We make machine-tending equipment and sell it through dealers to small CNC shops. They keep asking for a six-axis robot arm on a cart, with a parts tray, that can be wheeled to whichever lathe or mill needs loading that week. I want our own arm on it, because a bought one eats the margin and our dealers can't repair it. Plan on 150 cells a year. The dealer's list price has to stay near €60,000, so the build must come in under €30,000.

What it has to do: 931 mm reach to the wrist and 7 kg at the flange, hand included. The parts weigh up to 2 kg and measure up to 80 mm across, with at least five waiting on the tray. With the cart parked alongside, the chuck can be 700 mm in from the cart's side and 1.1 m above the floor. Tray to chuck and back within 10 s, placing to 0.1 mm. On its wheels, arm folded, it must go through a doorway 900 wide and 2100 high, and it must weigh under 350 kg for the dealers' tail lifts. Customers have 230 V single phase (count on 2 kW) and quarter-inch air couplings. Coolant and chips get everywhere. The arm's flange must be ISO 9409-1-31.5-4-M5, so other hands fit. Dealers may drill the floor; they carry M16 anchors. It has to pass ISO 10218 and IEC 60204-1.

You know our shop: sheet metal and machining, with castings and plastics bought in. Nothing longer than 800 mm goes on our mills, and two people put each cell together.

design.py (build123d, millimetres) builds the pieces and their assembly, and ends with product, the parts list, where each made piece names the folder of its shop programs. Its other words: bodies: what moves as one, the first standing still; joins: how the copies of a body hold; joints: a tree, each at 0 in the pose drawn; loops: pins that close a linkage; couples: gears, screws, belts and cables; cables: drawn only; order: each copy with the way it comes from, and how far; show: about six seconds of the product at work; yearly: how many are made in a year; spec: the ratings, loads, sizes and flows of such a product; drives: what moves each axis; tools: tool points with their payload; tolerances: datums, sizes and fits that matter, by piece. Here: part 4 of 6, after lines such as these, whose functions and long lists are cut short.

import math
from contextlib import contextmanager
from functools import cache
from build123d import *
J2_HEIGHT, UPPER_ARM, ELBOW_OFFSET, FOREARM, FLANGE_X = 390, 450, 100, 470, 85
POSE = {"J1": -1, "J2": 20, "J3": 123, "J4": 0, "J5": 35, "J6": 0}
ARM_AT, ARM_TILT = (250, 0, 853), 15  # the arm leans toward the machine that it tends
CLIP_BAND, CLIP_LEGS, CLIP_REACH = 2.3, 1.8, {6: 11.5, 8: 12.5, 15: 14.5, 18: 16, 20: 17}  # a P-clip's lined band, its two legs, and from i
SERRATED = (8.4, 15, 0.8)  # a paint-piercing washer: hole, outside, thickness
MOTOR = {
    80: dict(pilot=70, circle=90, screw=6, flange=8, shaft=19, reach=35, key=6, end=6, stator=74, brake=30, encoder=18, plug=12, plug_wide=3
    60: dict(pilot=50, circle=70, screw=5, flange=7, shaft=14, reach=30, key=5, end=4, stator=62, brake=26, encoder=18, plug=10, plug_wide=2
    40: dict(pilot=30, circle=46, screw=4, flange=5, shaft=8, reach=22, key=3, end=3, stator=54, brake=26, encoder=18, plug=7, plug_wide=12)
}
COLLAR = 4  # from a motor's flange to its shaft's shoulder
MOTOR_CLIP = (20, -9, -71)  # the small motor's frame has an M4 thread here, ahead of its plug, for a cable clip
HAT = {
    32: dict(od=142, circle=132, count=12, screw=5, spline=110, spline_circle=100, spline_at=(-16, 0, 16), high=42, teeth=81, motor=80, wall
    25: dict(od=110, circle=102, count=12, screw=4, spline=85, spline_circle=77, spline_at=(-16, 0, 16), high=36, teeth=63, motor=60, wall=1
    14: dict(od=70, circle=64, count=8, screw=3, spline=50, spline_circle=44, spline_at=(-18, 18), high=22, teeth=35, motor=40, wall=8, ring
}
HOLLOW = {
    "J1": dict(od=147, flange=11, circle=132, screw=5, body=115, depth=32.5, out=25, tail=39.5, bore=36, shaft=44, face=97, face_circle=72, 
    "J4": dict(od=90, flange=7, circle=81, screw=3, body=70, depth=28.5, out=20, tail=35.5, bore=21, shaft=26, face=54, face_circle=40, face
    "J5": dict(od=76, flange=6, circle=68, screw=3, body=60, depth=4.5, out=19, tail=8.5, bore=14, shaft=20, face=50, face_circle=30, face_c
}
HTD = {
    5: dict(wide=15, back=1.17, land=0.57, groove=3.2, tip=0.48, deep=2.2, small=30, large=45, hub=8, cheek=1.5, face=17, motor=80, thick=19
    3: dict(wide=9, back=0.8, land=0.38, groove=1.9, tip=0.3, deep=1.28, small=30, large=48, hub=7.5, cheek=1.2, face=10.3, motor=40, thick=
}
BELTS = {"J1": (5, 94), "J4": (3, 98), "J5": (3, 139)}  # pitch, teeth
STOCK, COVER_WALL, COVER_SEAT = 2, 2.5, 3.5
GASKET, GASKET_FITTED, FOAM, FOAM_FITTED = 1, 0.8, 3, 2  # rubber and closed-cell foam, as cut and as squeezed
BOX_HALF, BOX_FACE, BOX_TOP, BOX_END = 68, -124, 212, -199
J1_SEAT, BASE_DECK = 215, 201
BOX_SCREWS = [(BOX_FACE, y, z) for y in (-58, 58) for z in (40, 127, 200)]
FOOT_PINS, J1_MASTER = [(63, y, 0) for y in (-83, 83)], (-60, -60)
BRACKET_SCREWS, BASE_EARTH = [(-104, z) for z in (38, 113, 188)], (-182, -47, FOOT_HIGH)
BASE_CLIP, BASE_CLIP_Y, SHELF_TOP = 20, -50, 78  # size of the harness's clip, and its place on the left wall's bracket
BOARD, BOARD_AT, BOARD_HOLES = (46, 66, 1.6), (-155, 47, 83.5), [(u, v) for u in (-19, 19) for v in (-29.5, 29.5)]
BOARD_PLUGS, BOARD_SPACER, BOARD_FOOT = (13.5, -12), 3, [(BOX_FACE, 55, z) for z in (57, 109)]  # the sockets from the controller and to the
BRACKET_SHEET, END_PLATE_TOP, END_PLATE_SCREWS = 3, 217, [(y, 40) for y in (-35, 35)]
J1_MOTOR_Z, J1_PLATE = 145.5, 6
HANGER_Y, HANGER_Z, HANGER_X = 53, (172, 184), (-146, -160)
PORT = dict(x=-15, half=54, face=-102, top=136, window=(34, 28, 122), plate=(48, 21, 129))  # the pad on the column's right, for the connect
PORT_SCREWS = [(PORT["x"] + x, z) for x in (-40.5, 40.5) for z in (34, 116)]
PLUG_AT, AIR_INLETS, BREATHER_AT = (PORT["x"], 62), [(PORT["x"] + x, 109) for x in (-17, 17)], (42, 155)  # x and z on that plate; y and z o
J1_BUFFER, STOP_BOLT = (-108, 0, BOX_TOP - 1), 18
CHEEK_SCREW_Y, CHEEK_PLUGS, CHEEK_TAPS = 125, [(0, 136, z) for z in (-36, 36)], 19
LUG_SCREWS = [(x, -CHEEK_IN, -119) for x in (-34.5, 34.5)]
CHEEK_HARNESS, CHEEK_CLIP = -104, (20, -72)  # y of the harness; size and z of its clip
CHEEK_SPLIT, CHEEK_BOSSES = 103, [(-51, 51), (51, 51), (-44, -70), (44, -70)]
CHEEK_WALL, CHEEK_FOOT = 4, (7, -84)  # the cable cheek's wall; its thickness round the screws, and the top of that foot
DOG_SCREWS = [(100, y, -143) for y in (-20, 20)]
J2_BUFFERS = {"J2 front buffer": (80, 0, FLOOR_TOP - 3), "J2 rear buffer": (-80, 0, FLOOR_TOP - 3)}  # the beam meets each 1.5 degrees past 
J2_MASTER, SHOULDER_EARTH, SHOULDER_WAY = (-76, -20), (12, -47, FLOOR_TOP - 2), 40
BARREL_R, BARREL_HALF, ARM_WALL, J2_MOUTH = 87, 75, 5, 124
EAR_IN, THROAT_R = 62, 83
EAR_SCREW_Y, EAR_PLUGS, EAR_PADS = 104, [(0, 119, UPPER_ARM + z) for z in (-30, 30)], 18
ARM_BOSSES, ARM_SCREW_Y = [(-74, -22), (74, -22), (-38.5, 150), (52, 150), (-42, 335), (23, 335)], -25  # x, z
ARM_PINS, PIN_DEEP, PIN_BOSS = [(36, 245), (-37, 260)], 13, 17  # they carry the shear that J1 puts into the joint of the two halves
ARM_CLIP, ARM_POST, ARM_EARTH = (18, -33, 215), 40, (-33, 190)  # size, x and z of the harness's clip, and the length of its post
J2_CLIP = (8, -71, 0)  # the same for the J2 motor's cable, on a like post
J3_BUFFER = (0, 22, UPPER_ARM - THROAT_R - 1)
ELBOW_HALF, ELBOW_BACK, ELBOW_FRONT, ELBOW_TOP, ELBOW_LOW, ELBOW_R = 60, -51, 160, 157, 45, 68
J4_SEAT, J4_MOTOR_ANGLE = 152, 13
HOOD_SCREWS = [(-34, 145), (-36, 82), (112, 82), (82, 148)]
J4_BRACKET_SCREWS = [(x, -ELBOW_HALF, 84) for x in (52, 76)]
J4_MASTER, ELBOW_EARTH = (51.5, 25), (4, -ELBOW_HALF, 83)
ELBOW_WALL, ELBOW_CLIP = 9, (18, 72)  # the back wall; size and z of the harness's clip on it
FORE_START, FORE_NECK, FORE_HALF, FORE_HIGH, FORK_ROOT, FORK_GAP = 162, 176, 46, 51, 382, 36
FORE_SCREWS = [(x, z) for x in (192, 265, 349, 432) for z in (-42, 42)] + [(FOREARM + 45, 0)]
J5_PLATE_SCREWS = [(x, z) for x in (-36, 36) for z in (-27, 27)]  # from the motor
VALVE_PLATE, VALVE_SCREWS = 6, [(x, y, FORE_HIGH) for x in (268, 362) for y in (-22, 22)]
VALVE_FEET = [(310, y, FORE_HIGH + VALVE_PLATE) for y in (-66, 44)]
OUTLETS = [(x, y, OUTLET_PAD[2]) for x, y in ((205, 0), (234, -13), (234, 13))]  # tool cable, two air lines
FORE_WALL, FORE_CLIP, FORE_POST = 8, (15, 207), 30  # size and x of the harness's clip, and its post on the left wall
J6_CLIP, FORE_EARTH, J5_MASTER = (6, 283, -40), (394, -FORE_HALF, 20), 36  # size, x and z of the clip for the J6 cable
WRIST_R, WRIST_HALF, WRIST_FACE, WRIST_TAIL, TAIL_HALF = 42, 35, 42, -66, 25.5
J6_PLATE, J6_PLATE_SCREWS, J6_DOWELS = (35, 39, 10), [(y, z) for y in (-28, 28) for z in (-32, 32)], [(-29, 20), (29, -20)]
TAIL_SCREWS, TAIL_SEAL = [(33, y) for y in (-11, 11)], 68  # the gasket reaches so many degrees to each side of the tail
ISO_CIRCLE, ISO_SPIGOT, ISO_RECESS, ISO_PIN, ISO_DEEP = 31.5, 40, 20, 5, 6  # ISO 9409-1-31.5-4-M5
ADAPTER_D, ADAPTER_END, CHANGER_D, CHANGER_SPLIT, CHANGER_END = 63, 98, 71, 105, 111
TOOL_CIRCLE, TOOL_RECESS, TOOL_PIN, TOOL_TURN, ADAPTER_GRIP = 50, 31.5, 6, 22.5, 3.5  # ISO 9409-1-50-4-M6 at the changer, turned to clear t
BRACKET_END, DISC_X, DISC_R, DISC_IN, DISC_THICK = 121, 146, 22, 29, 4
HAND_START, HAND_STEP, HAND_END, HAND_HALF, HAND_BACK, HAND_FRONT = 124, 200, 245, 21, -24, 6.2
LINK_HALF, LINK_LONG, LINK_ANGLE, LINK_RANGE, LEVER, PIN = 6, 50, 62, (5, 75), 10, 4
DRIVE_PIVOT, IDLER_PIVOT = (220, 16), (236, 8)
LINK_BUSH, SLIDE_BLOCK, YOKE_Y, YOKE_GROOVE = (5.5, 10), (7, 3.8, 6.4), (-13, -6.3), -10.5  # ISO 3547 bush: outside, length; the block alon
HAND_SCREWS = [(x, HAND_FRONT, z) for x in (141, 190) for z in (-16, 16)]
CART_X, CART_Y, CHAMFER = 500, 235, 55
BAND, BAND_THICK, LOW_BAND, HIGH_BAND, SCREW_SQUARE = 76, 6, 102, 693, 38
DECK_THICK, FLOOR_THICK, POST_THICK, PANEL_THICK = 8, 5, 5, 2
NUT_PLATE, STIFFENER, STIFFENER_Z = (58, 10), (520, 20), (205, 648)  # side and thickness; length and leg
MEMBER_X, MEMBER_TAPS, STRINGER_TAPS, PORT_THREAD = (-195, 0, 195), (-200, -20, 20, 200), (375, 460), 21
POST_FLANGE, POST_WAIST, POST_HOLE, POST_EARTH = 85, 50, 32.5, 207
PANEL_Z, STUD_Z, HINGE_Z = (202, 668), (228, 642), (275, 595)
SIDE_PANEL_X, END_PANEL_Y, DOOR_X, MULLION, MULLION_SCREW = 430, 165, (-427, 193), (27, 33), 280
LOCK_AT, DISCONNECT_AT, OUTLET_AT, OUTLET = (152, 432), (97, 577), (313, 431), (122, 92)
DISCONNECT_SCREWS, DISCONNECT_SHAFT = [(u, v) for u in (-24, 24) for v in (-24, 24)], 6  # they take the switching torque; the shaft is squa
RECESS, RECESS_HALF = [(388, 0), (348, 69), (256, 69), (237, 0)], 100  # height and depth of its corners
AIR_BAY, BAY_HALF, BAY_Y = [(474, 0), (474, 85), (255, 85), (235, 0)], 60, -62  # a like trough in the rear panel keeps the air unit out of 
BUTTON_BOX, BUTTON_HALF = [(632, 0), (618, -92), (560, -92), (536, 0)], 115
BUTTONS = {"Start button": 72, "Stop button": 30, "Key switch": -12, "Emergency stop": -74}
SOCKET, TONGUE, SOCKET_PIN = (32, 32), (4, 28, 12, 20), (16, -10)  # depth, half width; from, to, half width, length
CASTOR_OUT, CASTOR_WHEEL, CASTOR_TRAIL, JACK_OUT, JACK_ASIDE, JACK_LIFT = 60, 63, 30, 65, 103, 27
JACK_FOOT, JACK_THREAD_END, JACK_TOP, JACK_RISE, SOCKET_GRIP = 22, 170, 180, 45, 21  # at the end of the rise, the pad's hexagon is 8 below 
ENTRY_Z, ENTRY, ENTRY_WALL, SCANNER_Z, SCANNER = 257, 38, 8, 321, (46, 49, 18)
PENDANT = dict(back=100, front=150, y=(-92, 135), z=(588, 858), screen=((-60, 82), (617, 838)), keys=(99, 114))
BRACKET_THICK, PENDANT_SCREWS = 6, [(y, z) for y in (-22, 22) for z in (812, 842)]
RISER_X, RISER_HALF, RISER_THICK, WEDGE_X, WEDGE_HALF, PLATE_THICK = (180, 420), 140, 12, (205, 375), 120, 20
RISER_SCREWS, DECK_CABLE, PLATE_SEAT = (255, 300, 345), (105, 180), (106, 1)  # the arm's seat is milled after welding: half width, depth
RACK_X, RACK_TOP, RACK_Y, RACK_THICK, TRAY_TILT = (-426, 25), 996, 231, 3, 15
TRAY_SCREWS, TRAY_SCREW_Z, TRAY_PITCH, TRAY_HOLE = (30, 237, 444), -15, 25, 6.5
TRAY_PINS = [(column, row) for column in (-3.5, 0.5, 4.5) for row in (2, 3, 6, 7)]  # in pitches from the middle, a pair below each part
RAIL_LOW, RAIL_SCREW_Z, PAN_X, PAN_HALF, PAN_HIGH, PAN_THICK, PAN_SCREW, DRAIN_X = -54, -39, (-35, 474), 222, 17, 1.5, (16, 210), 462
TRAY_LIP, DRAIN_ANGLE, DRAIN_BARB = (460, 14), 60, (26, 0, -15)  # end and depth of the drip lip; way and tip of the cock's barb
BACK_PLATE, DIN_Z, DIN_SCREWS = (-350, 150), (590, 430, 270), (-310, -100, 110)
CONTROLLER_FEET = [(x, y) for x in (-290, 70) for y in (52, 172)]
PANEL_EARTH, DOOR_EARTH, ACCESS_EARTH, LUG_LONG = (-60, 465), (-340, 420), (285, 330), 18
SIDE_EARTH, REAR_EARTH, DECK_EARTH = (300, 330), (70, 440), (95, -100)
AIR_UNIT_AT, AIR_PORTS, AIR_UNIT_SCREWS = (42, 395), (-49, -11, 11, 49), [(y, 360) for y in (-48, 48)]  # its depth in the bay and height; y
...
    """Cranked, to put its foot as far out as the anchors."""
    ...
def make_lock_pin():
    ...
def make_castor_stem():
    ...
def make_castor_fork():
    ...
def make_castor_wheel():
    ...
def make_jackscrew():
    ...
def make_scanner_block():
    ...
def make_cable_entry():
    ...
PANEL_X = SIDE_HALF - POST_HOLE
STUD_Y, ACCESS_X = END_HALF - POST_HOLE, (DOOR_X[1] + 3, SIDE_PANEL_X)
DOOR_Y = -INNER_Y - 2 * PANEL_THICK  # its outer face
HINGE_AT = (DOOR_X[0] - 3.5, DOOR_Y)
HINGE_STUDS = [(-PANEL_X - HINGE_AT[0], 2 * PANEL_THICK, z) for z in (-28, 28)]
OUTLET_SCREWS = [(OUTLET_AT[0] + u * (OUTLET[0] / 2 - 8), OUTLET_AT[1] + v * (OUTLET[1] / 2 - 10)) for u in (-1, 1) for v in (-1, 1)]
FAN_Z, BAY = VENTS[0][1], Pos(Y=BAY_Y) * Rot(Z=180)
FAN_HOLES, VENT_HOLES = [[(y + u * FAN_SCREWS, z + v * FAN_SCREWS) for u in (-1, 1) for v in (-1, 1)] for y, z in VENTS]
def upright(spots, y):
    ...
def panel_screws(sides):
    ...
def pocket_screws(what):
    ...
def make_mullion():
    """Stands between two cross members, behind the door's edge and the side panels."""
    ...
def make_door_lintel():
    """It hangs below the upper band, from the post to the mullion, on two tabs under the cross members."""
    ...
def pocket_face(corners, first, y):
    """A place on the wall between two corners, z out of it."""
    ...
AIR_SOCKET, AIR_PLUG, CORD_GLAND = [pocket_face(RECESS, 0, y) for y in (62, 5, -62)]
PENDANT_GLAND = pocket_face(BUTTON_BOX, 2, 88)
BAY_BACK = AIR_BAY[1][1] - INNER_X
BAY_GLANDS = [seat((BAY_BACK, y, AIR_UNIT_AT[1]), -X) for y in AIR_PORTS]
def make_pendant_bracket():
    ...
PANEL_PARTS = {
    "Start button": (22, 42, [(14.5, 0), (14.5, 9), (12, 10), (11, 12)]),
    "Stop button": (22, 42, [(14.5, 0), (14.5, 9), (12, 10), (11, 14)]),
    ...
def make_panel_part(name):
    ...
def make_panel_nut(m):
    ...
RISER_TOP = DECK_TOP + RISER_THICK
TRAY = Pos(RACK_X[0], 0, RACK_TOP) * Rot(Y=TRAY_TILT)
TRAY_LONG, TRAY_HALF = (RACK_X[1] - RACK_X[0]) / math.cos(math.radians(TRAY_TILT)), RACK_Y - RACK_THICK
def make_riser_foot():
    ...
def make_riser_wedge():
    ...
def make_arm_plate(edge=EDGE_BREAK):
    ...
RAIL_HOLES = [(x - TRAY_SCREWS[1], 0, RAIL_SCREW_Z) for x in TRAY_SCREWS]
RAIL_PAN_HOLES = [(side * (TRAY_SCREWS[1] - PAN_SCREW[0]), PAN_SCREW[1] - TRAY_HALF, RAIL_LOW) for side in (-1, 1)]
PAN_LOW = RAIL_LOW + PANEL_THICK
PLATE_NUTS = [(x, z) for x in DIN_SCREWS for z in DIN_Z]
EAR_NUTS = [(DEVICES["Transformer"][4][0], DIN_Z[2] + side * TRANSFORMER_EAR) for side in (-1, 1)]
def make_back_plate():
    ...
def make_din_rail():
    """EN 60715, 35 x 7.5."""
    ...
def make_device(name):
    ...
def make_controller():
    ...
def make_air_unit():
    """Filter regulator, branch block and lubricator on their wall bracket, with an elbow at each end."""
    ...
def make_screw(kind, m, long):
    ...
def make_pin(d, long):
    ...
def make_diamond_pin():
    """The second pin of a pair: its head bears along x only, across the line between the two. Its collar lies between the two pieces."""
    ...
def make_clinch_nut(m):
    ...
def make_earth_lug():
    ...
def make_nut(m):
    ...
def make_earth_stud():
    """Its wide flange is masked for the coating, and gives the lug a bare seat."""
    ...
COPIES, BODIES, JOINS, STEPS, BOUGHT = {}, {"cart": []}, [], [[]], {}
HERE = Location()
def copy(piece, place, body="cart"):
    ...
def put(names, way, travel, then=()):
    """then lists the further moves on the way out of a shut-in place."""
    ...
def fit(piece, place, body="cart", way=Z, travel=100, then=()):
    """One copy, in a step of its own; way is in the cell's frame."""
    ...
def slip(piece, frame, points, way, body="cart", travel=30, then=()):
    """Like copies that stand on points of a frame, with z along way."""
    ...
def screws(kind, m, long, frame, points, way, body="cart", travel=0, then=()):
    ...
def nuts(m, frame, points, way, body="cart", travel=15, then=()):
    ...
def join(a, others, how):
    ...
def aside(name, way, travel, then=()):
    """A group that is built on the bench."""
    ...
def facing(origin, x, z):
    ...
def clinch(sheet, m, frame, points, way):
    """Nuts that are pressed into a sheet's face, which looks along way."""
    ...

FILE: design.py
def earth_lugs(place, angles, body="cart", then=()):
    """A lug for each wire on an M5 stud, with their lock washer and nut."""
    lugs = [place * Pos(Z=0.8 * k) * Rot(Z=angle) for k, angle in enumerate(angles)]
    for piece, spot in [("Earth lug", lug) for lug in lugs] + [("Lock washer", place * Pos(Z=0.8 * len(lugs)))]:
        fit(piece, spot, body, toward(place, Z), 20, then)
    nuts(5, place, [(0, 0, 0.8 * len(lugs) + 1.2)], Z, body, then=then)
    return lugs


def earth_point(sheet, place, angles, body="cart"):
    """A welded stud, with its lugs."""
    join(sheet, [fit("Earth stud", place, body, toward(place, Z), 20)], "weld")  # stud weld
    return earth_lugs(place * Pos(Z=1), angles, body)


def bond(place, body="cart"):
    """An earth lug with a screw of its own, on a bare seat of a casting."""
    out = toward(place, Z)
    fit("Earth lug", place, body, out, 10)
    fit("Lock washer", place * Pos(Z=0.8), body, out, 10)
    screws("button", 5, 8, place, [(0, 0, 2)], Z, body)
    return place


def clamp(d, place, body="cart", long=8, then=()):
    """A P-clip on its screw; gives the place of its loop, with y along the harness."""
    fit(f"P-clip {d}", place, body, toward(place, Z), 25, then)
    screws("button", 4, long, place, [(0, 0, CLIP_LEGS)], Z, body, 25, then)
    return place * Pos(-CLIP_REACH[d], 0, d / 2 + CLIP_BAND)


def pin_pair(host, frame, points, way, body="cart"):
    """A round and a diamond pin, pressed halfway into a face that looks along way."""
    a, b = moved(points, way * -10)
    out = toward(frame, way)
    join(host, [fit("Dowel 8x20", frame * seat(a, way), body, out, 20), fit("Diamond pin", frame * facing(b, way.cross(b - a).normalized(), way), body, out, 20)], "press")


def through_panel(piece, place, thick, body="cart"):
    """A part in a round hole, and its nut behind."""
    m, depth, _ = PANEL_PARTS[piece]
    name = fit(piece, place, body, toward(place, Z), depth + 5)
    fit(f"Panel nut M{m}", place * Pos(Z=-thick - 4), body, toward(place, -Z), depth + 2)
    return name


def placed(piece, part):
    return [place * part for place in COPIES[piece]]


# ---- The cart's frame
SIDES = [Pos(0, side * CART_Y) * Rot(Z=side * 90) for side in (-1, 1)]
ENDS = [Pos(side * CART_X, 0) * Rot(Z=90 - side * 90) for side in (-1, 1)]
CORNERS = [Pos(u * (CART_X - CHAMFER / 2), v * (CART_Y - CHAMFER / 2)) * Rot(Z=math.degrees(math.atan2(v, u))) for u, v in ((-1, -1), (1, -1), (1, 1), (-1, 1))]
SOCKETS = [face * Pos(0, side * u, LOW_BAND) for faces, u in ((SIDES, SIDE_SOCKET), (ENDS, END_POST)) for face in faces for side in (-1, 1)]


def nut_plates(band, places):
    put([copy("Nut plate", band * Pos(-BAND_THICK - POST_THICK, u, BAND / 2)) for u in places], toward(band, -X), 15)


def earthing_screws(long, band, points):
    """A band's screws; under the first, a serrated washer bites through the coat."""
    slip("Serrated washer", band, points[:1], X, travel=10)
    screws("button", 8, long, band, moved(points[:1], X * SERRATED[2]) + points[1:], X)


def bands(low):
    """One ring of bands, with the members between them."""
    lower = low == LOW_BAND
    for k, face in enumerate(SIDES):
        band = face * Pos(Z=low)
        fit("Lower side band" if lower else "Upper side band", band, way=toward(face, X))
        if k == 0:
            put([copy("Cross member", Pos(x, 0, low + BAND / 2)) for x in MEMBER_X], Z, 700)
        earthing_screws(25, band, on_band([s for x in MEMBER_X for s in square(x)]))
    if lower:
        for corner in CORNERS:
            fit("Corner post", corner, way=Z, travel=120)
    for face in SIDES:
        spots = [s for side in (-1, 1) for s in square(side * SIDE_POST) if not lower or abs(s[0]) > SIDE_POST]
        nut_plates(face * Pos(Z=low), (-SIDE_POST, SIDE_POST))
        screws("button", 8, 20, face * Pos(Z=low), on_band(spots), X)
    for face in ENDS:
        band = face * Pos(Z=low)
        fit("End band", band, way=toward(face, X))
        fit("Stringer", Pos(Z=low + BAND / 2) * Rot(Z=-90 * toward(face, X).X), way=Z, travel=700)
        earthing_screws(25, band, on_band(square(0)))
        nut_plates(band, (-END_POST, END_POST))
        if not lower:
            screws("button", 8, 20, band, on_band(square(-END_POST) + square(END_POST)), X)
    for k, corner in enumerate(CORNERS):
        band, out = corner * Pos(Z=low), toward(corner, X)
        if lower:
            with aside(f"anchor {k + 1}", out, 100):
                lug = fit("Anchor lug", band)
                join(fit("Anchor packer", band), [lug, fit("Anchor band", band)], "weld")  # fillet welds
        else:
            fit("Corner band", band, way=out)
        nut_plates(band, (0,))
        if k == 0 and not lower:
            fit("Pendant bracket", corner, way=out)
            earthing_screws(25, band, on_band(square(0), BRACKET_THICK))
        else:
            earthing_screws(20, band, on_band(square(0)))


bands(LOW_BAND)
CASTORS, JACKS = [], []
for k, socket in enumerate(SOCKETS):
    fit("Socket block", socket, way=toward(socket, X))
    inboard = 1 if k % 2 == 0 else -1
    past_post = [(u, v) for u, v in square(0) if k < 4 and u * inboard > 0]
    screws("cap", 8, 40, socket, on_band([spot for spot in square(0) if spot not in past_post], SOCKET_GRIP), X)
    if past_post:
        screws("cap", 8, 35, socket, on_band(past_post, SOCKET_GRIP), X)
        nuts(8, socket, on_band(past_post, -BAND_THICK), -X)
    with aside(f"leg {k + 1}", -Z, 120):
        arm = fit("Castor arm" if k < 4 else "Right jack arm" if inboard > 0 else "Left jack arm", socket)
        if k < 4:
            n, stem = len(CASTORS) + 1, Pos(at(socket, CASTOR_OUT, 0, -LOW_BAND)) * Rot(Z=(95, 195, 195, 170)[k])
            axle = stem * seat((CASTOR_TRAIL, 0, CASTOR_WHEEL / 2), Y)
            put([copy("Castor stem", stem), copy("Castor fork", stem, f"castor {n}"), copy("Castor wheel", axle, f"wheel {n}")], -Z, 40)
            CASTORS.append((stem, axle))
        else:
            JACKS.append(Pos(at(socket, JACK_OUT, -inboard * JACK_ASIDE, JACK_LIFT - LOW_BAND)))
            fit("Jackscrew", JACKS[-1], f"jack {len(JACKS)}", -Z, 160)
    join(slip("Lock pin", socket, [(SOCKET_PIN[0], inboard * SOCKET[1], SOCKET_PIN[1])], Y * inboard, travel=72)[0], [arm], "snap")  # its sprung ball is drawn as a bead

# ---- Inside the cabinet
fit("Floor pan", HERE, travel=700)
screws("button", 8, 16, HERE, level(STRINGER_SCREWS + FRAME_SCREWS[::2][:2] + FRAME_SCREWS[3::2], PAN_TOP), Z)
fit("Controller", HERE, travel=700)
screws("cap", 5, 8, HERE, level(CONTROLLER_FEET, PAN_TOP + 3), Z)
with aside("back plate", Z, 700):
    clinch(fit("Back plate", HERE), 5, HERE, upright(PLATE_NUTS + EAR_NUTS, PANEL_THICK), Y)
    for k, z in enumerate(DIN_Z):
        rail = fit("DIN rail", Pos(Z=z), way=-Y)
        screws("button", 5, 6, HERE, [(x, -1, z) for x in DIN_SCREWS], -Y)
        for name, (*_, row, places) in DEVICES.items():
            if row == k:
                join(rail, [fit(name, Pos(x, 0, z), way=-Y, travel=30) for x in places], "snap")
    screws("button", 5, 6, HERE, upright(EAR_NUTS, -2), -Y)
screws("button", 8, 16, HERE, level(PLATE_SCREWS, PAN_TOP + PANEL_THICK), Z)
for turn in (0, 180):
    with aside(f"mullion {turn}", Z, 700):
        clinch(fit("Mullion", Rot(Z=turn)), 5, Rot(Z=turn), [(MULLION_SCREW, 3 - INNER_Y, z) for z in PANEL_Z], Y)
    screws("button", 8, 16, Rot(Z=turn), [(MEMBER_X[-1], MEMBER_TAPS[0], PAN_TOP + 3)], Z, then=[X * 70, Z * 600])
bands(HIGH_BAND)
screws("button", 8, 12, HERE, level(PLATE_SCREWS, HIGH_BAND - PANEL_THICK), -Z, then=[X * 70, Y * 300])
for x, y in FRAME_SCREWS[1], FRAME_SCREWS[4]:
    screws("button", 8, 12, HERE, [(x, y, HIGH_BAND - 3)], -Z, travel=50, then=[X * 70, Y * y])
fit("Door lintel", HERE, way=-Z, travel=60, then=[Y * -100])
screws("button", 8, 12, HERE, level(LINTEL_SCREWS, HIGH_BAND - PANEL_THICK), -Z, travel=50, then=[Y * -200])
POST_LUGS = []
for k, corner in enumerate(CORNERS):
    entry, inside = corner * Pos(-BAND_THICK, 0, ENTRY_Z), -BAND_THICK - POST_THICK
    with aside(f"entry {k + 1}", toward(corner, X), 30):
        join(f"Corner post-{k + 1}", [fit("Cable entry", entry)], "snap")
        through_panel("Guard socket", entry * seat((ENTRY_WALL / 2, 0, 0), X), ENTRY_WALL)
    # One of the post's two small screws is its earth bolt; the lug's seat and those of the nut plates are masked for the coating
    for long, (y, _) in zip((6, 16), square(0)[::2]):
        screws("button", 5, long, corner, [(-BAND_THICK, y, POST_EARTH)], X)
    POST_LUGS += earth_lugs(corner * facing((inside, y, POST_EARTH), -Y, -X), (0,), then=[toward(corner, -X) * 40, Z * 600])
    if k < 2:
        fit("Scanner block", corner * Pos(-BAND_THICK, 0, SCANNER_Z), way=toward(corner, X))
        screws("cap", 6, 14, corner, [(-BAND_THICK - POST_THICK, 0, SCANNER_Z + z) for z in (-10, 10)], -X, travel=60, then=[Z * 500])

# ---- Deck and riser
BASE = Pos(*ARM_AT) * Rot(X=-ARM_TILT) * Rot(Z=180)
with aside("deck", Z, 100):
    DECK_LUGS = earth_point(fit("Deck", HERE), facing((*DECK_EARTH, DECK_Z), X, -Z), (0,))
    through_panel("Deck gland", Pos(*DECK_CABLE, DECK_TOP), DECK_THICK)
    with aside("riser", Z, 50):
        foot = fit("Riser foot", HERE)
        wedges = put([copy("Riser wedge", Pos(X=x)) for x in WEDGE_X], Z, 50)
        join(foot, wedges, "weld")  # fillet welds
        join(fit("Arm plate", BASE), wedges, "weld")
        pin_pair("Arm plate-1", BASE, FOOT_PINS, Z)
    screws("button", 8, 20, HERE, [(x, -WEDGE_HALF, RISER_TOP) for x in RISER_SCREWS], Z)
    screws("button", 8, 20, HERE, [(x, WEDGE_HALF, DECK_Z) for x in RISER_SCREWS], -Z)
screws("button", 8, 16, HERE, level(FRAME_SCREWS[4:] + STRINGER_SCREWS[1::2], DECK_TOP), Z)
for x, y in RISER_BOLTS:
    way_in = [X * (300 - x), Y * math.copysign(400, y)]
    slip("Washer M8", HERE, [(x, y, HIGH_BAND)], -Z, travel=102, then=way_in)
    screws("cap", 8, 100, HERE, [(x, y, HIGH_BAND - 1.6)], -Z, then=way_in)

# ---- Panels
for piece, band, face, along in (("End seal", "End band-3", ENDS[0], 0), ("End seal", "End band-4", ENDS[1], 0), ("Access seal", "Upper side band-1", SIDES[0], sum(ACCESS_X) / 2), ("Side seal", "Upper side band-2", SIDES[1], 0)):
    join(band, [fit(piece, face * Pos(Y=along), way=toward(face, X), travel=20)], "glue")
with aside("front panel", -X, 55, [Z * 35, X * -150]):
    front = fit("Front panel", HERE)
    join(front, slip("Weld stud", HERE, on_band([(y, z) for y in (-STUD_Y, STUD_Y) for z in STUD_Z], -INNER_X), X), "weld")  # stud welds
    PANEL_LUGS = earth_point(front, facing((-INNER_X, *PANEL_EARTH), Y, X), (0, 180))
    with aside("recess", X, 50):
        join(fit("Recess", HERE), [fit("Recess cheek", Pos(Y=y), way=Y * math.copysign(1, y)) for y in (RECESS_HALF, -RECESS_HALF - PANEL_THICK)], "weld")
        clinch("Recess-1", 4, HERE, on_band(pocket_screws("recess"), PANEL_THICK - INNER_X), X)
        RECESS_LUGS = earth_point("Recess-1", pocket_face(RECESS, 1, -30) * Pos(Z=-PANEL_THICK) * Rot(X=180), (0,))
        through_panel("Air socket", AIR_SOCKET, PANEL_THICK)
        through_panel("Air plug", AIR_PLUG, PANEL_THICK)
        through_panel("Cord gland", CORD_GLAND, PANEL_THICK)
    with aside("button box", X, 150):
        join(fit("Button box", HERE), [fit("Box cheek", Pos(Y=y), way=Y * math.copysign(1, y)) for y in (BUTTON_HALF - PANEL_THICK, -BUTTON_HALF)], "weld")
        clinch("Button box-1", 4, HERE, on_band(pocket_screws("box"), PANEL_THICK - INNER_X), X)
    screws("button", 4, 6, HERE, on_band(pocket_screws("recess") + pocket_screws("box"), -INNER_X - PANEL_THICK), -X)
    for name, y in BUTTONS.items():
        place, collar = pocket_face(BUTTON_BOX, 0, y), name == "Emergency stop"
        if collar:
            fit("Stop collar", place, way=toward(place, Z))
        through_panel(name, place * Pos(Z=collar), PANEL_THICK + collar)
    through_panel("Small gland", PENDANT_GLAND, PANEL_THICK)
for y in (-STUD_Y, STUD_Y):
    nuts(5, HERE, on_band([(y, z) for z in STUD_Z], POST_THICK - INNER_X), X, travel=110, then=[Y * y])
LOCK, DISCONNECT = [facing((x, DOOR_Y, z), X, -Y) for x, z in (LOCK_AT, DISCONNECT_AT)]
with aside("door", -Y, 100):
    door = fit("Door", HERE, "door")
    join(door, put([copy("Stiffener", Pos(0, DOOR_Y + PANEL_THICK, z), "door") for z in STIFFENER_Z], Y, 30), "weld")  # spot welds
    join(door, [fit("Door rib", HERE, "door", Y, 30)], "weld")  # stitch welds
    for z in HINGE_Z:
        hinge = Pos(*HINGE_AT, z)
        join(door, put([copy("Hinge door leaf", hinge, "door"), copy("Hinge post leaf", hinge)], Y, 30)[:1], "weld")  # spot welds
    DOOR_LUGS = earth_point(door, facing((DOOR_EARTH[0], DOOR_Y + PANEL_THICK, DOOR_EARTH[1]), -X, Y), (0,), "door")
    join(door, [fit("Door seal", HERE, "door", Y, 30)], "glue")
    put([copy("Lock housing", LOCK, "door"), copy("Lock plug", LOCK, "lock")], -Y, 30)
    fit("Panel nut M19", LOCK * Pos(Z=-PANEL_THICK - 4), "door", Y, 30)
    put([copy("Disconnect bezel", DISCONNECT, "door"), copy("Disconnect handle", DISCONNECT, "handle")], -Y, 30)
    switch = DISCONNECT * Pos(Z=-PANEL_THICK)
    put([copy("Disconnect switch", switch, "door"), copy("Disconnect rotor", switch, "handle")], Y, 40)
    screws("button", 4, 14, switch, level(DISCONNECT_SCREWS, -4), -Z, "door", 70)
nuts(4, HERE, [(-PANEL_X, POST_THICK - INNER_Y, z + v) for z in HINGE_Z for *_, v in HINGE_STUDS], Y, travel=8, then=[X * 45, Y * 500])
fit("Lock tongue", LOCK, "lock", Y, 60, [X * 70, Y * 450])
screws("button", 4, 8, LOCK, [(0, 0, -16.5)], -Z, "lock", 60, [X * 70, Y * 450])
with aside("access panel", -Y, 80):
    clinch(fit("Access panel", HERE), 4, HERE, upright(OUTLET_SCREWS, -INNER_Y), Y)
    ACCESS_LUGS = earth_point("Access panel-1", facing((ACCESS_EARTH[0], -INNER_Y, ACCESS_EARTH[1]), -Z, Y), (0,))
    OUTLET_PLACE = facing((OUTLET_AT[0], -INNER_Y - PANEL_THICK, OUTLET_AT[1]), X, -Y)
    put([copy("Outlet", OUTLET_PLACE), copy("Outlet lid", OUTLET_PLACE, "lid")], -Y, 50)
    screws("button", 4, 10, HERE, upright(OUTLET_SCREWS, -INNER_Y - PANEL_THICK - 5), -Y)
screws("button", 5, 8, HERE, upright(panel_screws((1,)), -INNER_Y - PANEL_THICK), -Y)
with aside("rear panel", X, 55, [Z * 35, X * 150]):
    REAR_LUGS = earth_point(fit("Rear panel", HERE), facing((INNER_X, *REAR_EARTH), -Z, -X), (0,))
    clinch("Rear panel-1", 4, HERE, on_band(VENT_HOLES, INNER_X), -X)
    fit("Fan", HERE, way=-X)
    for piece in ("Filter mat", "Filter louvre"):
        put([copy(piece, Pos(INNER_X + PANEL_THICK, y, z)) for y, z in VENTS], X, 30)
    screws("button", 4, 12, HERE, on_band(FAN_HOLES + VENT_HOLES, INNER_X + PANEL_THICK + 4), X, travel=25)
    with aside("air bay", -X, 50):
        join(fit("Air bay", BAY), [fit("Bay cheek", BAY * Pos(Y=y), way=Y * math.copysign(1, -y)) for y in (BAY_HALF, -BAY_HALF - PANEL_THICK)], "weld")
        clinch("Air bay-1", 4, BAY, on_band(pocket_screws("bay"), PANEL_THICK - INNER_X), X)
        clinch("Air bay-1", 5, BAY, on_band(AIR_UNIT_SCREWS, BAY_BACK + PANEL_THICK), X)
        for place in BAY_GLANDS:
            through_panel("Small gland", BAY * place, PANEL_THICK)
        fit("Air unit", BAY, way=X)
        screws("button", 5, 8, BAY, on_band(AIR_UNIT_SCREWS, BAY_BACK - 3), -X, travel=100)
    screws("button", 4, 6, BAY, on_band(pocket_screws("bay"), -INNER_X - PANEL_THICK), -X)
screws("button", 5, 8, HERE, on_band([(y, z) for y in (-STUD_Y, STUD_Y) for z in PANEL_Z], INNER_X + PANEL_THICK), X)
with aside("side panel", Y, 60):
    join(fit("Side panel", HERE), put([copy("Stiffener", Pos(0, INNER_Y, z) * Rot(Z=180)) for z in STIFFENER_Z], -Y, 30), "weld")  # spot welds
    SIDE_LUGS = earth_point("Side panel-1", facing((SIDE_EARTH[0], INNER_Y, SIDE_EARTH[1]), -Z, -Y), (0,))
screws("button", 5, 8, HERE, upright([(x, z) for x, z in panel_screws((-1, 1)) if x != MULLION_SCREW], INNER_Y + PANEL_THICK), Y)

SHOULDER = BASE * Rot(Z=POSE["J1"]) * Pos(Z=J2_HEIGHT)
UPPER = SHOULDER * Rot(Y=POSE["J2"])
ELBOW = UPPER * Pos(J3_AT) * Rot(Y=POSE["J3"] - 90)
FORE = ELBOW * Pos(J4_AT) * Rot(X=POSE["J4"])
WRIST = FORE * Pos(J5_AT) * Rot(Y=POSE["J5"])
TOOL = WRIST * Rot(X=POSE["J6"])
MOTOR_NAMES = {80: "1 kW motor", 60: "400 W motor", 40: "100 W motor"}
MOTORS, UNITS, PULLEYS = {}, {}, {}


def servo(joint, side, place, body, spin=None, travel=60):
    """A motor's four parts go in together."""
    name = MOTOR_NAMES[side]
    parts = [copy(f"{name} stator", place, body), copy(f"{name} rotor", spin or place, f"{joint} rotor"), copy(f"{name} brake", place, body), copy(f"{name} encoder", place, body)]
    MOTORS[joint] = dict(side=side, place=place, body=body, by=parts[:2])
    put(parts, toward(place, -Z), travel)


def coaxial_drive(joint, size, place, body, output_place, output_body):
    """A hat unit on a wall, and the motor behind it. Flange sealant on both their faces keeps the grease in."""
    h = HAT[size]
    side, m, out = h["motor"], MOTOR[h["motor"]], toward(place, Z)
    parts = put([copy(f"{joint} circular spline", place, body), copy(f"{joint} flexspline", output_place, output_body), copy(f"{joint} wave generator", place, f"{joint} rotor")], out, 30)
    UNITS[joint] = parts[:0:-1]
    grip = h["wall"] - (3.5 if size == 14 else 0)
    screws("cap", h["screw"], 12 if size == 14 else 20, place, spline_holes(size, (0, 0, -grip)), -Z, body)
    servo(joint, side, place * Pos(Z=-h["wall"]), body, travel=160)
    holes = motor_holes(side, (0, 0, -h["wall"] - m["flange"]))
    screws("cap", m["screw"], 12 if size == 14 else 16, place, holes[::2] if size == 14 else holes, -Z, body)
    end = m["reach"] - h["wall"] + 0.2
    slip(f"End washer M{m['end']}", place, [(0, 0, end)], Z, f"{joint} rotor")
    screws("cap", m["end"], 12 if size == 14 else 16, place, [(0, 0, end + 2)], Z, f"{joint} rotor")
    slip(f"{joint} O-ring", output_place, [(0, 0, h["high"] - 0.8)], Z, output_body, 10)


def belt_places(joint, motor, target):
    """The belt's place, and those of its pulleys, turned so that the teeth mesh."""
    pitch, (span, a) = BELTS[joint][0], belt_span(joint)
    r1, r2, run = pitch_radius(pitch, "small"), pitch_radius(pitch, "large"), span * math.cos(a)
    axis, middle = toward(motor, Z), at(motor, 0, 0, belt_middle(pitch))
    line = target - middle
    belt = facing(middle, (line - axis * line.dot(axis)).normalized(), axis)
    small = a - math.pi / 2 - (pitch / 2 - 2 * run - r2 * (math.pi - 2 * a)) / r1
    large = math.pi / 2 - a - (pitch / 2 - run) / r2
    step = 360 / HTD[pitch]["small"]
    return belt, belt * Rot(Z=math.degrees(small) % step + step * round(90 / step)), belt * Pos(span, 0, line.dot(axis)) * Rot(Z=math.degrees(large))


def hollow_drive(joint, place, body, output_place, output_body, hub):
    """A hollow unit with its pulley; hub is the place of its input end."""
    h, pitch = HOLLOW[joint], BELTS[joint][0]
    pulley = hub if toward(hub, Z).dot(toward(place, Z)) < 0 else hub * Rot(X=180)
    parts = put([copy(f"{joint} reducer housing", place, body), copy(f"{joint} reducer output", output_place, output_body),
                 copy(f"{joint} reducer input", pulley * Rot(X=180) * Pos(Z=h["tail"]), f"{joint} input")], Z, 10)
    UNITS[joint] = parts[:0:-1]
    PULLEYS[joint] = [fit(f"Driven pulley {pitch}M", pulley, f"{joint} input", toward(pulley, Z), 20)]
    screws("cap", h["hub_screw"], 16 if pitch == 5 else 10, pulley, hub_holes(joint, (0, 0, pulley_web(pitch))), Z, f"{joint} input")


def motor_pulley(joint, small):
    pitch = BELTS[joint][0]
    m, place = MOTOR[HTD[pitch]["motor"]], small * Pos(Z=COLLAR - belt_middle(pitch))
    PULLEYS[joint].append(fit(f"Motor pulley {pitch}M", place, f"{joint} rotor", toward(place, Z), 40))
    slip("Set screw", place, [(m["shaft"] / 2 + 0.4 * m["key"] + 5, 0, HTD[pitch]["hub"] / 2)], X, f"{joint} rotor", 8)


def rotor_place(joint, small):
    return small * Pos(Z=-belt_middle(BELTS[joint][0]))


def wind(joint, place, body):
    # The endless belt is slipped over the plain pulley, and the motor is then drawn back in its slots
    STEPS[-1].append({"put": [copy(f"{joint} belt", place, body)], "in_place": "wound"})


# ---- Base and J1
BOX = BASE * Pos(X=-GASKET_FITTED)
PORT_FACE = PORT["face"] - GASKET_FITTED - BRACKET_SHEET
PLUG, INLET_PLACES = BASE * seat(*upright([PLUG_AT], PORT_FACE), -Y), [BASE * seat(p, -Y) * Rot(Z=turn) for p, turn in zip(upright(AIR_INLETS, PORT_FACE), (195, 150))]

BOARD_PLACE, LOOPS, BONDS = BASE * facing(BOARD_AT, -X, Y), {}, {}
up, left, ahead = [toward(BASE, way) for way in (Z, Y, X)]
with aside("base", up, 100):
    fit("Base", BASE)
    wall = BASE * LEFT_WALL
    with aside("harness bracket", -left, 8, [up * -200]):
        fit("Harness bracket", wall)
        LOOPS["base"] = clamp(BASE_CLIP, wall * facing((*BASE_CLIP_AT, SHELF_TOP - BRACKET_SHEET), -X, -Z))
    screws("button", 4, 10, wall, [(x, 0, z) for x, z in BRACKET_SCREWS], Y)
    motor = BASE * Pos(J1_MOTOR_X, 0, J1_MOTOR_Z) * Rot(Z=180)  # its plug looks to the rear, under the cover
    belt, small, large = belt_places("J1", motor, at(BASE, 0, 0, J1_SEAT - HOLLOW["J1"]["tail"]))
    with aside("J1 reducer", up, 100):
        hollow_drive("J1", BASE * Pos(Z=J1_SEAT), "cart", SHOULDER * Pos(Z=J1_SEAT - J2_HEIGHT), "shoulder", large)
    screws("cap", 5, 25, BASE, flange_holes("J1", (0, 0, J1_SEAT + HOLLOW["J1"]["flange"])), Z)
    with aside("J1 motor", -ahead, 130):
        servo("J1", 80, motor, "cart", rotor_place("J1", small))
        motor_pulley("J1", small)
        fit("J1 motor plate", BASE * Pos(Z=J1_MOTOR_Z), way=up)
        screws("cap", 6, 14, motor, motor_holes(80, (0, 0, -MOTOR[80]["flange"])), -Z)
        put([copy("Motor hanger", BASE * Pos(BOX_FACE, y, J1_MOTOR_Z + J1_PLATE)) for y in (-HANGER_Y, HANGER_Y)], up, 50)
        screws("cap", 5, 16, BASE, [(x, y, J1_MOTOR_Z) for x in HANGER_X for y in (-HANGER_Y, HANGER_Y)], -Z)
    screws("cap", 5, 16, BASE, moved(HANGER_SCREWS, X * -8), -X)
    wind("J1", belt, "cart")
    slip("J1 buffer", BASE, [J1_BUFFER], Z)
    BONDS["cart"] = bond(BASE * Pos(BASE_EARTH))
    fit("Board plate", BASE, way=-ahead, travel=70)
    screws("cap", 4, 10, BASE, moved(BOARD_FOOT, X * -BRACKET_SHEET), -X)
    slip("Board spacer", BASE, board_holes(BOARD_AT[1] - BOARD_SPACER), Y)
    fit("Brake board", BOARD_PLACE, way=left, travel=30)
    screws("cap", 3, 8, BASE, board_holes(BOARD_AT[1] + BOARD[2]), Y)
    fit("Connector gasket", BASE, way=-left, travel=20)
    with aside("connector plate", -left, 80):
        fit("Connector plate", BASE * Pos(Y=-GASKET_FITTED))
        fit("Machine connector", PLUG, way=-left, travel=20)
        fit("Connector backshell", PLUG * Pos(Z=-BRACKET_SHEET), way=left, travel=20)
        screws("button", 4, 14, PLUG, connector_holes((0, 0, 4)), Z, travel=90)
        for place in INLET_PLACES:
            through_panel("Air bulkhead", place, BRACKET_SHEET)
    screws("button", 4, 10, BASE, upright(PORT_SCREWS, PORT_FACE), -Y)
slip("Washer M8", BASE, FOOT_SCREWS, Z)
screws("cap", 8, 35, BASE, moved(FOOT_SCREWS, Z * 1.6), Z)
with aside("base cover", -ahead, 110):
    cover = fit("Base cover", BOX)
    join(cover, [fit("Box gasket", BASE * Pos(X=-GASKET), way=ahead, travel=10), fit("Sill seal", BOX, way=-up, travel=10)], "glue")
    fit("Box end plate", BOX, way=-ahead, travel=20)
    screws("button", 4, 10, BOX, on_band(END_PLATE_SCREWS, END_FACE), -X)
    nuts(4, BOX, on_band(END_PLATE_SCREWS, BOX_END + 3), X)
    through_panel("Breather", BOX * seat((END_FACE, *BREATHER_AT), -X), BRACKET_SHEET + 3)
screws("cap", 4, 10, BOX, moved(BOX_SCREWS, X * -COVER_SEAT), -X, travel=90)
fit("J1 cable tube", SHOULDER * Pos(Z=J1_FACE), "shoulder", up, 110)
fit("Shoulder", SHOULDER, "shoulder", up, 60)
screws("cap", 5, 20, SHOULDER, face_holes("J1", (0, 0, J1_FACE + 12)), Z, "shoulder")
for piece, spot in J2_BUFFERS.items():
    slip(piece, SHOULDER, [spot], Z, "shoulder")
BONDS["shoulder"] = bond(SHOULDER * facing(SHOULDER_EARTH, -Y, Z), "shoulder")
fit("Stop dog", SHOULDER, "shoulder", ahead, 30)
screws("cap", 6, 16, SHOULDER, moved(DOG_SCREWS, X * 6), X, "shoulder")

# ---- Upper arm with J2, elbow with J3
right = toward(SHOULDER, -Y)
with aside("upper arm", right, 260):
    fit("Upper arm", UPPER, "upper arm")
    coaxial_drive("J2", 32, UPPER * facing((0, J2_SPLINE, 0), -Z, Y), "upper arm", SHOULDER * seat((0, J2_SPLINE, 0), Y), "shoulder")
    slip("J3 buffer", UPPER, [J3_BUFFER], Z, "upper arm", 10)
screws("cap", 5, 20, SHOULDER, race_holes(32, (0, CHEEK_SCREW_Y, 0), Y), Y, "shoulder")
slip("Sealing ring M8", SHOULDER, CHEEK_PLUGS, Y, "shoulder")
screws("button", 8, 10, SHOULDER, moved(CHEEK_PLUGS, Y), Y, "shoulder")  # grease plugs
with aside("elbow", right, 220):
    fit("Elbow", ELBOW, "elbow")
    LOOPS["elbow"] = clamp(ELBOW_CLIP[0], ELBOW * facing(ELBOW_CLIP_AT, Y, X), "elbow", 10, [toward(ELBOW, Z) * 43, right * 120])
    coaxial_drive("J3", 25, ELBOW * facing((0, J3_SPLINE, 0), Z, Y), "elbow", UPPER * seat(J3_AT + Y * J3_SPLINE, Y), "upper arm")
screws("cap", 4, 20, UPPER, race_holes(25, J3_AT + Y * EAR_SCREW_Y, Y), Y, "upper arm")
slip("Sealing ring M6", UPPER, EAR_PLUGS, Y, "upper arm")
screws("button", 6, 10, UPPER, moved(EAR_PLUGS, Y), Y, "upper arm")  # grease plugs
BONDS["upper arm"] = bond(UPPER * facing((ARM_EARTH[0], 0, ARM_EARTH[1]), X, -Y) * Rot(Z=-60), "upper arm")
for name, (size, x, z) in (("upper arm", ARM_CLIP), ("J2", J2_CLIP)):
    slip(f"Clip post {ARM_POST}", UPPER, [(x, 0, z)], -Y, "upper arm")
    LOOPS[name] = clamp(size, UPPER * facing((x, -ARM_POST, z), -X, -Y), "upper arm")
pin_pair("Upper arm-1", UPPER, upright(ARM_PINS, 0), -Y, "upper arm")
# The joints of the upper arm's halves, of the cable cheek's, and of its duct on the shoulder are closed with silicone sealant
with aside("upper arm cover", right, 150):
    cover = fit("Upper arm cover", UPPER, "upper arm")
    join(cover, slip("J2 face seal", UPPER, [(0, -BARREL_HALF, 0)], -Y, "upper arm", 10) + slip("J3 face seal", UPPER, [J3_AT - Y * EAR_IN], Y, "upper arm", 10), "glue")
screws("cap", 6, 40, UPPER, upright(ARM_BOSSES, ARM_SCREW_Y), -Y, "upper arm", 120)
fit("Cable cheek", SHOULDER, "shoulder", right, 140)
slip("Washer M5", SHOULDER, moved(LUG_SCREWS, Y * -CHEEK_FOOT[0]), -Y, "shoulder")
screws("cap", 5, 16, SHOULDER, moved(LUG_SCREWS, Y * (-CHEEK_FOOT[0] - 1)), -Y, "shoulder")
clamp(CHEEK_CLIP[0], SHOULDER * facing(CHEEK_CLIP_AT, X, -Y), "shoulder")
fit("Cheek cover", SHOULDER, "shoulder", right, 40)
screws("cap", 4, 12, SHOULDER, upright(CHEEK_BOSSES, -CHEEK_SPLIT - COVER_SEAT), -Y, "shoulder", 45)

# ---- J4 and forearm
along = toward(FORE, X)
motor = ELBOW * facing(J4_MOTOR, -Z, X)
belt, small, large = belt_places("J4", motor, at(ELBOW, J4_AT + X * J4_INPUT))
with aside("J4 reducer", along, 80):
    hollow_drive("J4", ELBOW * seat(J4_AT + X * J4_SEAT, X), "elbow", FORE * seat((J4_SEAT, 0, 0), X), "forearm", large)
screws("cap", 3, 12, ELBOW, flange_holes("J4", J4_AT + X * (J4_SEAT + HOLLOW["J4"]["flange"]), X), X, "elbow")
with aside("J4 motor", right, 60):
    fit("J4 motor bracket", ELBOW, "elbow")
    servo("J4", 40, motor, "elbow", rotor_place("J4", small))
    screws("cap", 4, 8, ELBOW, motor_holes(40, J4_MOTOR + X * 3.5, X)[::2], X, "elbow")
    motor_pulley("J4", small)
screws("cap", 4, 10, ELBOW, moved(J4_BRACKET_SCREWS, Y * -4), -Y, "elbow")
wind("J4", belt, "elbow")
fit("J4 cable tube", FORE * seat((J4_FACE, 0, 0), X), "forearm", along, 90)
fit("Forearm", FORE, "forearm", along, 40)
screws("cap", 4, 18, FORE, face_holes("J4", (J4_FACE + 10, 0, 0), X), X, "forearm")
join("Forearm-1", slip("Forearm plug", FORE, [(FORK_ROOT + 1, 0, 0)], X, "forearm", 20), "snap")
slip(f"Clip post {FORE_POST}", FORE, [FORE_POST_AT], -Y, "forearm", 100)
LOOPS["forearm"] = clamp(FORE_CLIP[0], FORE * facing(Vector(FORE_POST_AT) - Y * FORE_POST, -Z, -Y), "forearm")
BONDS["elbow"] = bond(ELBOW * facing(ELBOW_EARTH, X, -Y), "elbow")
fit("Elbow gasket", ELBOW * Pos(Y=-GASKET), "elbow", right, 70)
fit("Elbow cover", cover := ELBOW * Pos(Y=-GASKET_FITTED), "elbow", right, 70)
screws("cap", 4, 10, cover, upright(HOOD_SCREWS, -ELBOW_HALF - COVER_SEAT), -Y, "elbow", 60)

# ---- Wrist with J5 and J6
tool = toward(WRIST, X)
with aside("wrist", along, 150):
    housing = fit("Wrist housing", WRIST, "wrist")
    bearing = WRIST * seat((0, -WRIST_HALF, 0), Y)
    rings = put([copy("J5 bearing outer ring", bearing, "wrist"), copy("J5 bearing inner ring", bearing, "forearm")], right, 20)
    join(housing, rings[:1], "press")
    join(housing, [fit("Wrist gasket", WRIST, "wrist", -tool, 130)], "glue")
    fit("Wrist cover", WRIST, "wrist", -tool, 130)
    for side in (-1, 1):
        screws("button", 3, 8, WRIST, [(x, y, side * (WRIST_R + 3)) for x, y in TAIL_SCREWS], Z * side, "wrist")
motor = FORE * facing(J5_MOTOR, -X, Y)
belt, small, large = belt_places("J5", motor, at(FORE, J5_AT + Y * J5_INPUT))
j5_seat = FORE_HALF + HOLLOW["J5"]["flange"]
with aside("J5 reducer", -right, 40):
    hollow_drive("J5", FORE * seat(J5_AT + Y * j5_seat, -Y), "forearm", WRIST * seat((0, j5_seat, 0), -Y), "wrist", large)
screws("cap", 3, 14, FORE, flange_holes("J5", J5_AT + Y * j5_seat, Y), Y, "forearm")
screws("cap", 4, 16, WRIST, face_holes("J5", (0, J5_SCREW_Y, 0), Y), -Y, "wrist")
fit("Trunnion", FORE * seat(J5_AT - Y * FORE_HALF, Y), "forearm", right, 30)
screws("cap", 4, 12, FORE, trunnion_holes(J5_AT - Y * (FORE_HALF + 4), Y), -Y, "forearm")
with aside("J5 motor", -right, 120):
    fit("J5 motor plate", FORE * Pos(J5_MOTOR), "forearm")
    servo("J5", 40, motor, "forearm", rotor_place("J5", small))
    screws("cap", 4, 8, FORE, motor_holes(40, J5_MOTOR + Y * 3, Y)[::2], Y, "forearm")
    motor_pulley("J5", small)
screws("cap", 4, 10, FORE, [J5_MOTOR + (x, 3, z) for x, z in J5_PLATE_SCREWS], Y, "forearm")
wind("J5", belt, "forearm")
join(housing, slip("Dowel 4x12", WRIST, [(WRIST_FACE - 7, y, z) for y, z in J6_DOWELS], X, "wrist"), "press")
# The J6 motor plate's joint with the housing is closed with flange sealant
with aside("J6 drive", tool, 120):
    fit("J6 motor plate", WRIST, "wrist")
    coaxial_drive("J6", 14, WRIST * facing((J6_SPLINE, 0, 0), Z, X), "wrist", TOOL * seat((J6_SPLINE, 0, 0), X), "flange")
    LOOPS["wrist"] = clamp(J6_CLIP[0], MOTORS["J6"]["place"] * facing(MOTOR_CLIP, -Y, X), "wrist")
screws("cap", 4, 20, WRIST, [(WRIST_FACE + J6_PLATE[2], y, z) for y, z in J6_PLATE_SCREWS], X, "wrist", 70)
with aside("tool flange", tool, 20):  # its pin is pressed in on the bench, so that the J6 bearing takes none of the force
    join(fit("Tool flange", TOOL * seat((J6_SEAT, 0, 0), X), "flange"), slip("Dowel 5x12", TOOL, iso_pin((FLANGE_X - 7.5, 0, 0), X), X, "flange"), "press")
screws("cap", 3, 14, TOOL, race_holes(14, (FLANGE_X - ISO_DEEP, 0, 0), X), X, "flange")
LOOPS["J6"] = clamp(J6_CLIP[0], FORE * facing((J6_CLIP[1], -FORE_HALF, J6_CLIP[2]), -Z, -Y), "forearm")
BONDS["forearm"] = bond(FORE * facing(FORE_EARTH, -X, -Y), "forearm")
for turn in (0, 180):
    cover = FORE * Rot(X=turn) * Pos(Y=GASKET_FITTED)
    fit("Forearm gasket", cover * Pos(Y=GASKET - GASKET_FITTED), "forearm", toward(cover, Y), 50)
    fit("Forearm cover", cover, "forearm", toward(cover, Y), 50)
    screws("cap", 4, 12, cover, upright(FORE_SCREWS, FORE_HALF + COVER_SEAT), Y, "forearm", 40)

# ---- Valves and gripper
top = toward(FORE, Z)
slip("Small gland", FORE, OUTLETS[:1], Z, "forearm")
slip("Air outlet", FORE, OUTLETS[1:], Z, "forearm")
fit("Valve plate", FORE, "forearm", top, 30)
screws("button", 4, 12, FORE, moved(VALVE_SCREWS, Z * VALVE_PLATE), Z, "forearm")
put([copy(f"Valve {part}", FORE, "forearm") for part in ("manifold", "node", "window", "plugs")], top, 60)
screws("cap", 4, 10, FORE, moved(VALVE_FEET, Z * 5), Z, "forearm")
fit("Tool adapter", TOOL * seat((FLANGE_X, 0, 0), X), "flange", tool, 20)
screws("cap", 5, 10, TOOL, iso_holes((FLANGE_X + ADAPTER_GRIP, 0, 0), X), X, "flange", 40)
fit("Changer robot half", TOOL * seat((ADAPTER_END, 0, 0), X), "flange", tool, 20)
screws("button", 6, 12, TOOL, changer_holes((ADAPTER_END + 3.5, 0, 0), X), X, "flange", 40)
fit("Changer tool half", TOOL * seat((CHANGER_SPLIT, 0, 0), X), "flange", tool, 20)
fit("Gripper bracket", TOOL, "flange", tool, 20)
screws("cap", 4, 10, TOOL, bracket_holes((CHANGER_END + 5, 0, 0), X), X, "flange", 80)
FINGERS = {"upper": TOOL, "lower": TOOL * Rot(X=180)}
with aside("gripper", tool, 70):
    hand, face = fit("Gripper body", TOOL, "flange"), toward(TOOL, Y)
    with aside("actuator", face, 40):
        put([copy("Gripper actuator case", TOOL, "flange"), copy("Gripper actuator rod", TOOL, "yoke")], face, 10)
        fit("Yoke", TOOL, "yoke", tool, 20)
    screws("cap", 3, 8, TOOL, ACTUATOR_SCREWS, -Y, "flange")
    join(hand, slip("Dowel 4x28", TOOL, [(x, -16.5, z) for x, z in HAND_PIVOTS], Y, "flange"), "press")
    for name, frame in FINGERS.items():
        flip = 1 if name == "upper" else -1
        fit("Slide block", TOOL * Pos(LEVER_PIN[0], YOKE_GROOVE + 0.1, flip * LEVER_PIN[1]), f"{name} block", face, 40)  # greased
        with aside(f"{name} finger", face, 40):
            finger = fit("Finger", frame, f"{name} finger")
            join(finger, [fit("Finger pad", frame, f"{name} finger", toward(frame, -Z), 10)], "glue")
            for kind, (x, z) in (("Idler", IDLER_PIVOT), ("Drive", DRIVE_PIVOT)):
                place, body = frame * Pos(x, 0, z) * Rot(Y=-LINK_ANGLE), f"{name} {kind.lower()} link"
                with aside(body, toward(frame, -X), 40):
                    link = fit(f"{kind} link", place, body)
                    join(link, slip("Link bush", place, [(u, -LINK_BUSH[1] / 2, 0) for u in (0, LINK_LONG)], Y, body, 15), "press")
            join(finger, slip("Dowel 4x20", TOOL, [(x, -10, flip * z) for x, z in KNUCKLES], Y, f"{name} finger"), "press")
            join(link, slip("Dowel 4x16", TOOL, [(LEVER_PIN[0], -10.3, flip * LEVER_PIN[1])], Y, body), "press")
    fit("Gripper cover", TOOL, "flange", face, 20)
    screws("cap", 3, 10, TOOL, moved(HAND_SCREWS, Y * 2.5), Y, "flange")
join(hand, slip("Dowel 4x12", TOOL, level(TILT_PINS, HAND_HALF - 4.5), Z, "flange"), "press")
for side in (-1, 1):
    slip("Tilt cap", TOOL, [(DISC_X, 0, side * DISC_IN)], Z * side, "flange")
    screws("button", 4, 20, TOOL, [(x, y, side * (DISC_IN + DISC_THICK)) for x, y in TILT_SCREWS], Z * side, "flange")

# ---- Tray and pendant
for side, piece in ((-1, "Right rack side"), (1, "Left rack side")):
    fit(piece, HERE, travel=30)
    screws("button", 8, 20, HERE, [(x, side * MEMBER_TAPS[-1], DECK_TOP + RACK_THICK) for x in MEMBER_X[:2]], Z)
    with aside(f"pan rail {side}", Y * -side, 30):
        rail = fit("Pan rail", place := TRAY * Pos(TRAY_SCREWS[1], side * TRAY_HALF) * Rot(Z=90 - side * 90))
        clinch(rail, 5, place, moved(RAIL_HOLES, Y * -PANEL_THICK), -Y)
        clinch(rail, 4, place, [RAIL_PAN_HOLES[side < 0]], -Z)
    screws("button", 5, 8, TRAY, [(x, side * RACK_Y, RAIL_SCREW_Z) for x in TRAY_SCREWS], Y * side)
with aside("drip pan", toward(TRAY, -X), 520):
    join(fit("Drip pan", TRAY), [fit("Pan end", TRAY, way=toward(TRAY, X), travel=20)], "weld")  # an unbroken TIG seam
    slip("Drain seal", TRAY, [(DRAIN_X, 0, PAN_LOW + PAN_THICK)], Z)
    through_panel("Drain outlet", TRAY * Pos(DRAIN_X, 0, PAN_LOW + PAN_THICK + 1.5), PAN_THICK + 1.5)
    DRAIN = TRAY * Pos(DRAIN_X, 0, PAN_LOW - 4) * Rot(Z=DRAIN_ANGLE)
    fit("Drain valve", DRAIN, way=toward(TRAY, -Z), travel=15)
screws("button", 4, 6, TRAY, [(PAN_SCREW[0], side * PAN_SCREW[1], PAN_LOW + PAN_THICK) for side in (-1, 1)], Z)
with aside("tray", toward(TRAY, -X), 480):
    tray = fit("Tray", TRAY)
    for side in (-1, 1):
        clinch(tray, 5, TRAY, [(x, side * (TRAY_HALF - PANEL_THICK), TRAY_SCREW_Z) for x in TRAY_SCREWS], Y * -side)
    pins = [(TRAY_LONG / 2 + column * TRAY_PITCH, row * TRAY_PITCH, 0) for column, row in TRAY_PINS]
    screws("cap", 6, 8, TRAY, pins, Z)  # their heads are the movable pins that keep the parts from sliding
    nuts(6, TRAY, moved(pins, Z * -PANEL_THICK), -Z)
for side in (-1, 1):
    screws("button", 5, 8, TRAY, [(x, side * RACK_Y, TRAY_SCREW_Z) for x in TRAY_SCREWS], Y * side)
corner = CORNERS[0]
put([copy("Pendant case", corner), copy("Pendant screen", corner), copy("Pendant stop", corner * Pos(PENDANT["back"] + 22, 4, PENDANT["z"][1])), copy("Enabling switch", corner)], toward(corner, X), 50)
screws("cap", 5, 14, corner, on_band(PENDANT_SCREWS, PENDANT["back"] - BRACKET_THICK), -X)

if __name__ == "__main__":
    assembly = Compound(children=[
        *placed("Lower side band", make_side_band(True)),  # Lower side band
        *placed("Cross member", make_cross_member()),  # Cross member
        *placed("Button screw M8x25", make_screw("button", 8, 25)),  # Button screw M8x25
        *placed("Serrated washer", make_ring(*SERRATED)),  # Serrated washer
        *placed("Corner post", make_corner_post()),  # Corner post
        *placed("Nut plate", make_nut_plate()),  # Nut plate
        *placed("Button screw M8x20", make_screw("button", 8, 20)),  # Button screw M8x20
        *placed("End band", make_end_band()),  # End band
        *placed("Stringer", make_stringer()),  # Stringer
        *placed("Anchor lug", make_anchor_lug()),  # Anchor lug
        *placed("Anchor packer", make_anchor_packer()),  # Anchor packer
        *placed("Anchor band", make_corner_band()),  # Anchor band
        *placed("Socket block", make_socket_block()),  # Socket block
        *placed("Cap screw M8x40", make_screw("cap", 8, 40)),  # Cap screw M8x40
        *placed("Cap screw M8x35", make_screw("cap", 8, 35)),  # Cap screw M8x35
        *placed("Nut M8", make_nut(8)),  # Nut M8
        *placed("Castor arm", make_castor_arm()),  # Castor arm
        *placed("Castor stem", make_castor_stem()),  # Castor stem
        *placed("Castor fork", make_castor_fork()),  # Castor fork
        *placed("Castor wheel", make_castor_wheel()),  # Castor wheel
        *placed("Lock pin", make_lock_pin()),  # Lock pin
        *placed("Right jack arm", make_jack_arm(-1)),  # Right jack arm
        *placed("Left jack arm", make_jack_arm(1)),  # Left jack arm
        *placed("Jackscrew", make_jackscrew()),  # Jackscrew
        *placed("Floor pan", make_floor_pan()),  # Floor pan
        *placed("Button screw M8x16", make_screw("button", 8, 16)),  # Button screw M8x16
        *placed("Controller", make_controller()),  # Controller
        *placed("Air unit", make_air_unit()),  # Air unit
        *placed("Cap screw M5x8", make_screw("cap", 5, 8)),  # Cap screw M5x8
        *placed("Back plate", make_back_plate()),  # Back plate
        *placed("Clinch nut M5", make_clinch_nut(5)),  # Clinch nut M5
        *placed("DIN rail", make_din_rail()),  # DIN rail
        *placed("Button screw M5x6", make_screw("button", 5, 6)),  # Button screw M5x6
        *placed("Breaker", make_device("Breaker")),  # Breaker
        *placed("Noise filter", make_device("Noise filter")),  # Noise filter
        *placed("Contactor", make_device("Contactor")),  # Contactor
        *placed("Power supply", make_device("Power supply")),  # Power supply
        *placed("Safety relay", make_device("Safety relay")),  # Safety relay
        *placed("PLC", make_device("PLC")),  # PLC
        *placed("Network switch", make_device("Network switch")),  # Network switch
        *placed("Terminal row", make_device("Terminal row")),  # Terminal row
        *placed("Supply terminals", make_device("Supply terminals")),  # Supply terminals
        *placed("Safety terminals", make_device("Safety terminals")),  # Safety terminals
        *placed("Transformer", make_device("Transformer")),  # Transformer
        *placed("Mullion", make_mullion()),  # Mullion
        *placed("Upper side band", make_side_band(False)),  # Upper side band
        *placed("Corner band", make_corner_band()),  # Corner band
        *placed("Pendant bracket", make_pendant_bracket()),  # Pendant bracket
        *placed("Button screw M8x12", make_screw("button", 8, 12)),  # Button screw M8x12
        *placed("Door lintel", make_door_lintel()),  # Door lintel
        *placed("Cable entry", make_cable_entry()),  # Cable entry
        *placed("Guard socket", make_panel_part("Guard socket")),  # Guard socket
        *placed("Button screw M5x16", make_screw("button", 5, 16)),  # Button screw M5x16
        *placed("Scanner block", make_scanner_block()),  # Scanner block
        *placed("Cap screw M6x14", make_screw("cap", 6, 14)),  # Cap screw M6x14
        *placed("Deck", make_deck()),  # Deck
        *placed("Earth stud", make_earth_stud()),  # Earth stud
        *placed("Earth lug", make_earth_lug()),  # Earth lug
        *placed("Lock washer", make_ring(5.1, 9.2, 1.2)),  # Lock washer
        *placed("Nut M5", make_nut(5)),  # Nut M5
        *placed("Deck gland", make_panel_part("Deck gland")),  # Deck gland
        *placed("Panel nut M63", make_panel_nut(63)),  # Panel nut M63
        *placed("Riser foot", make_riser_foot()),  # Riser foot
        *placed("Riser wedge", make_riser_wedge()),  # Riser wedge
        *placed("Arm plate", make_arm_plate()),  # Arm plate
        *placed("Dowel 8x20", make_pin(8, 20)),  # Dowel 8x20
        *placed("Diamond pin", make_diamond_pin()),  # Diamond pin
        *placed("Cap screw M8x100", make_screw("cap", 8, 100)),  # Cap screw M8x100
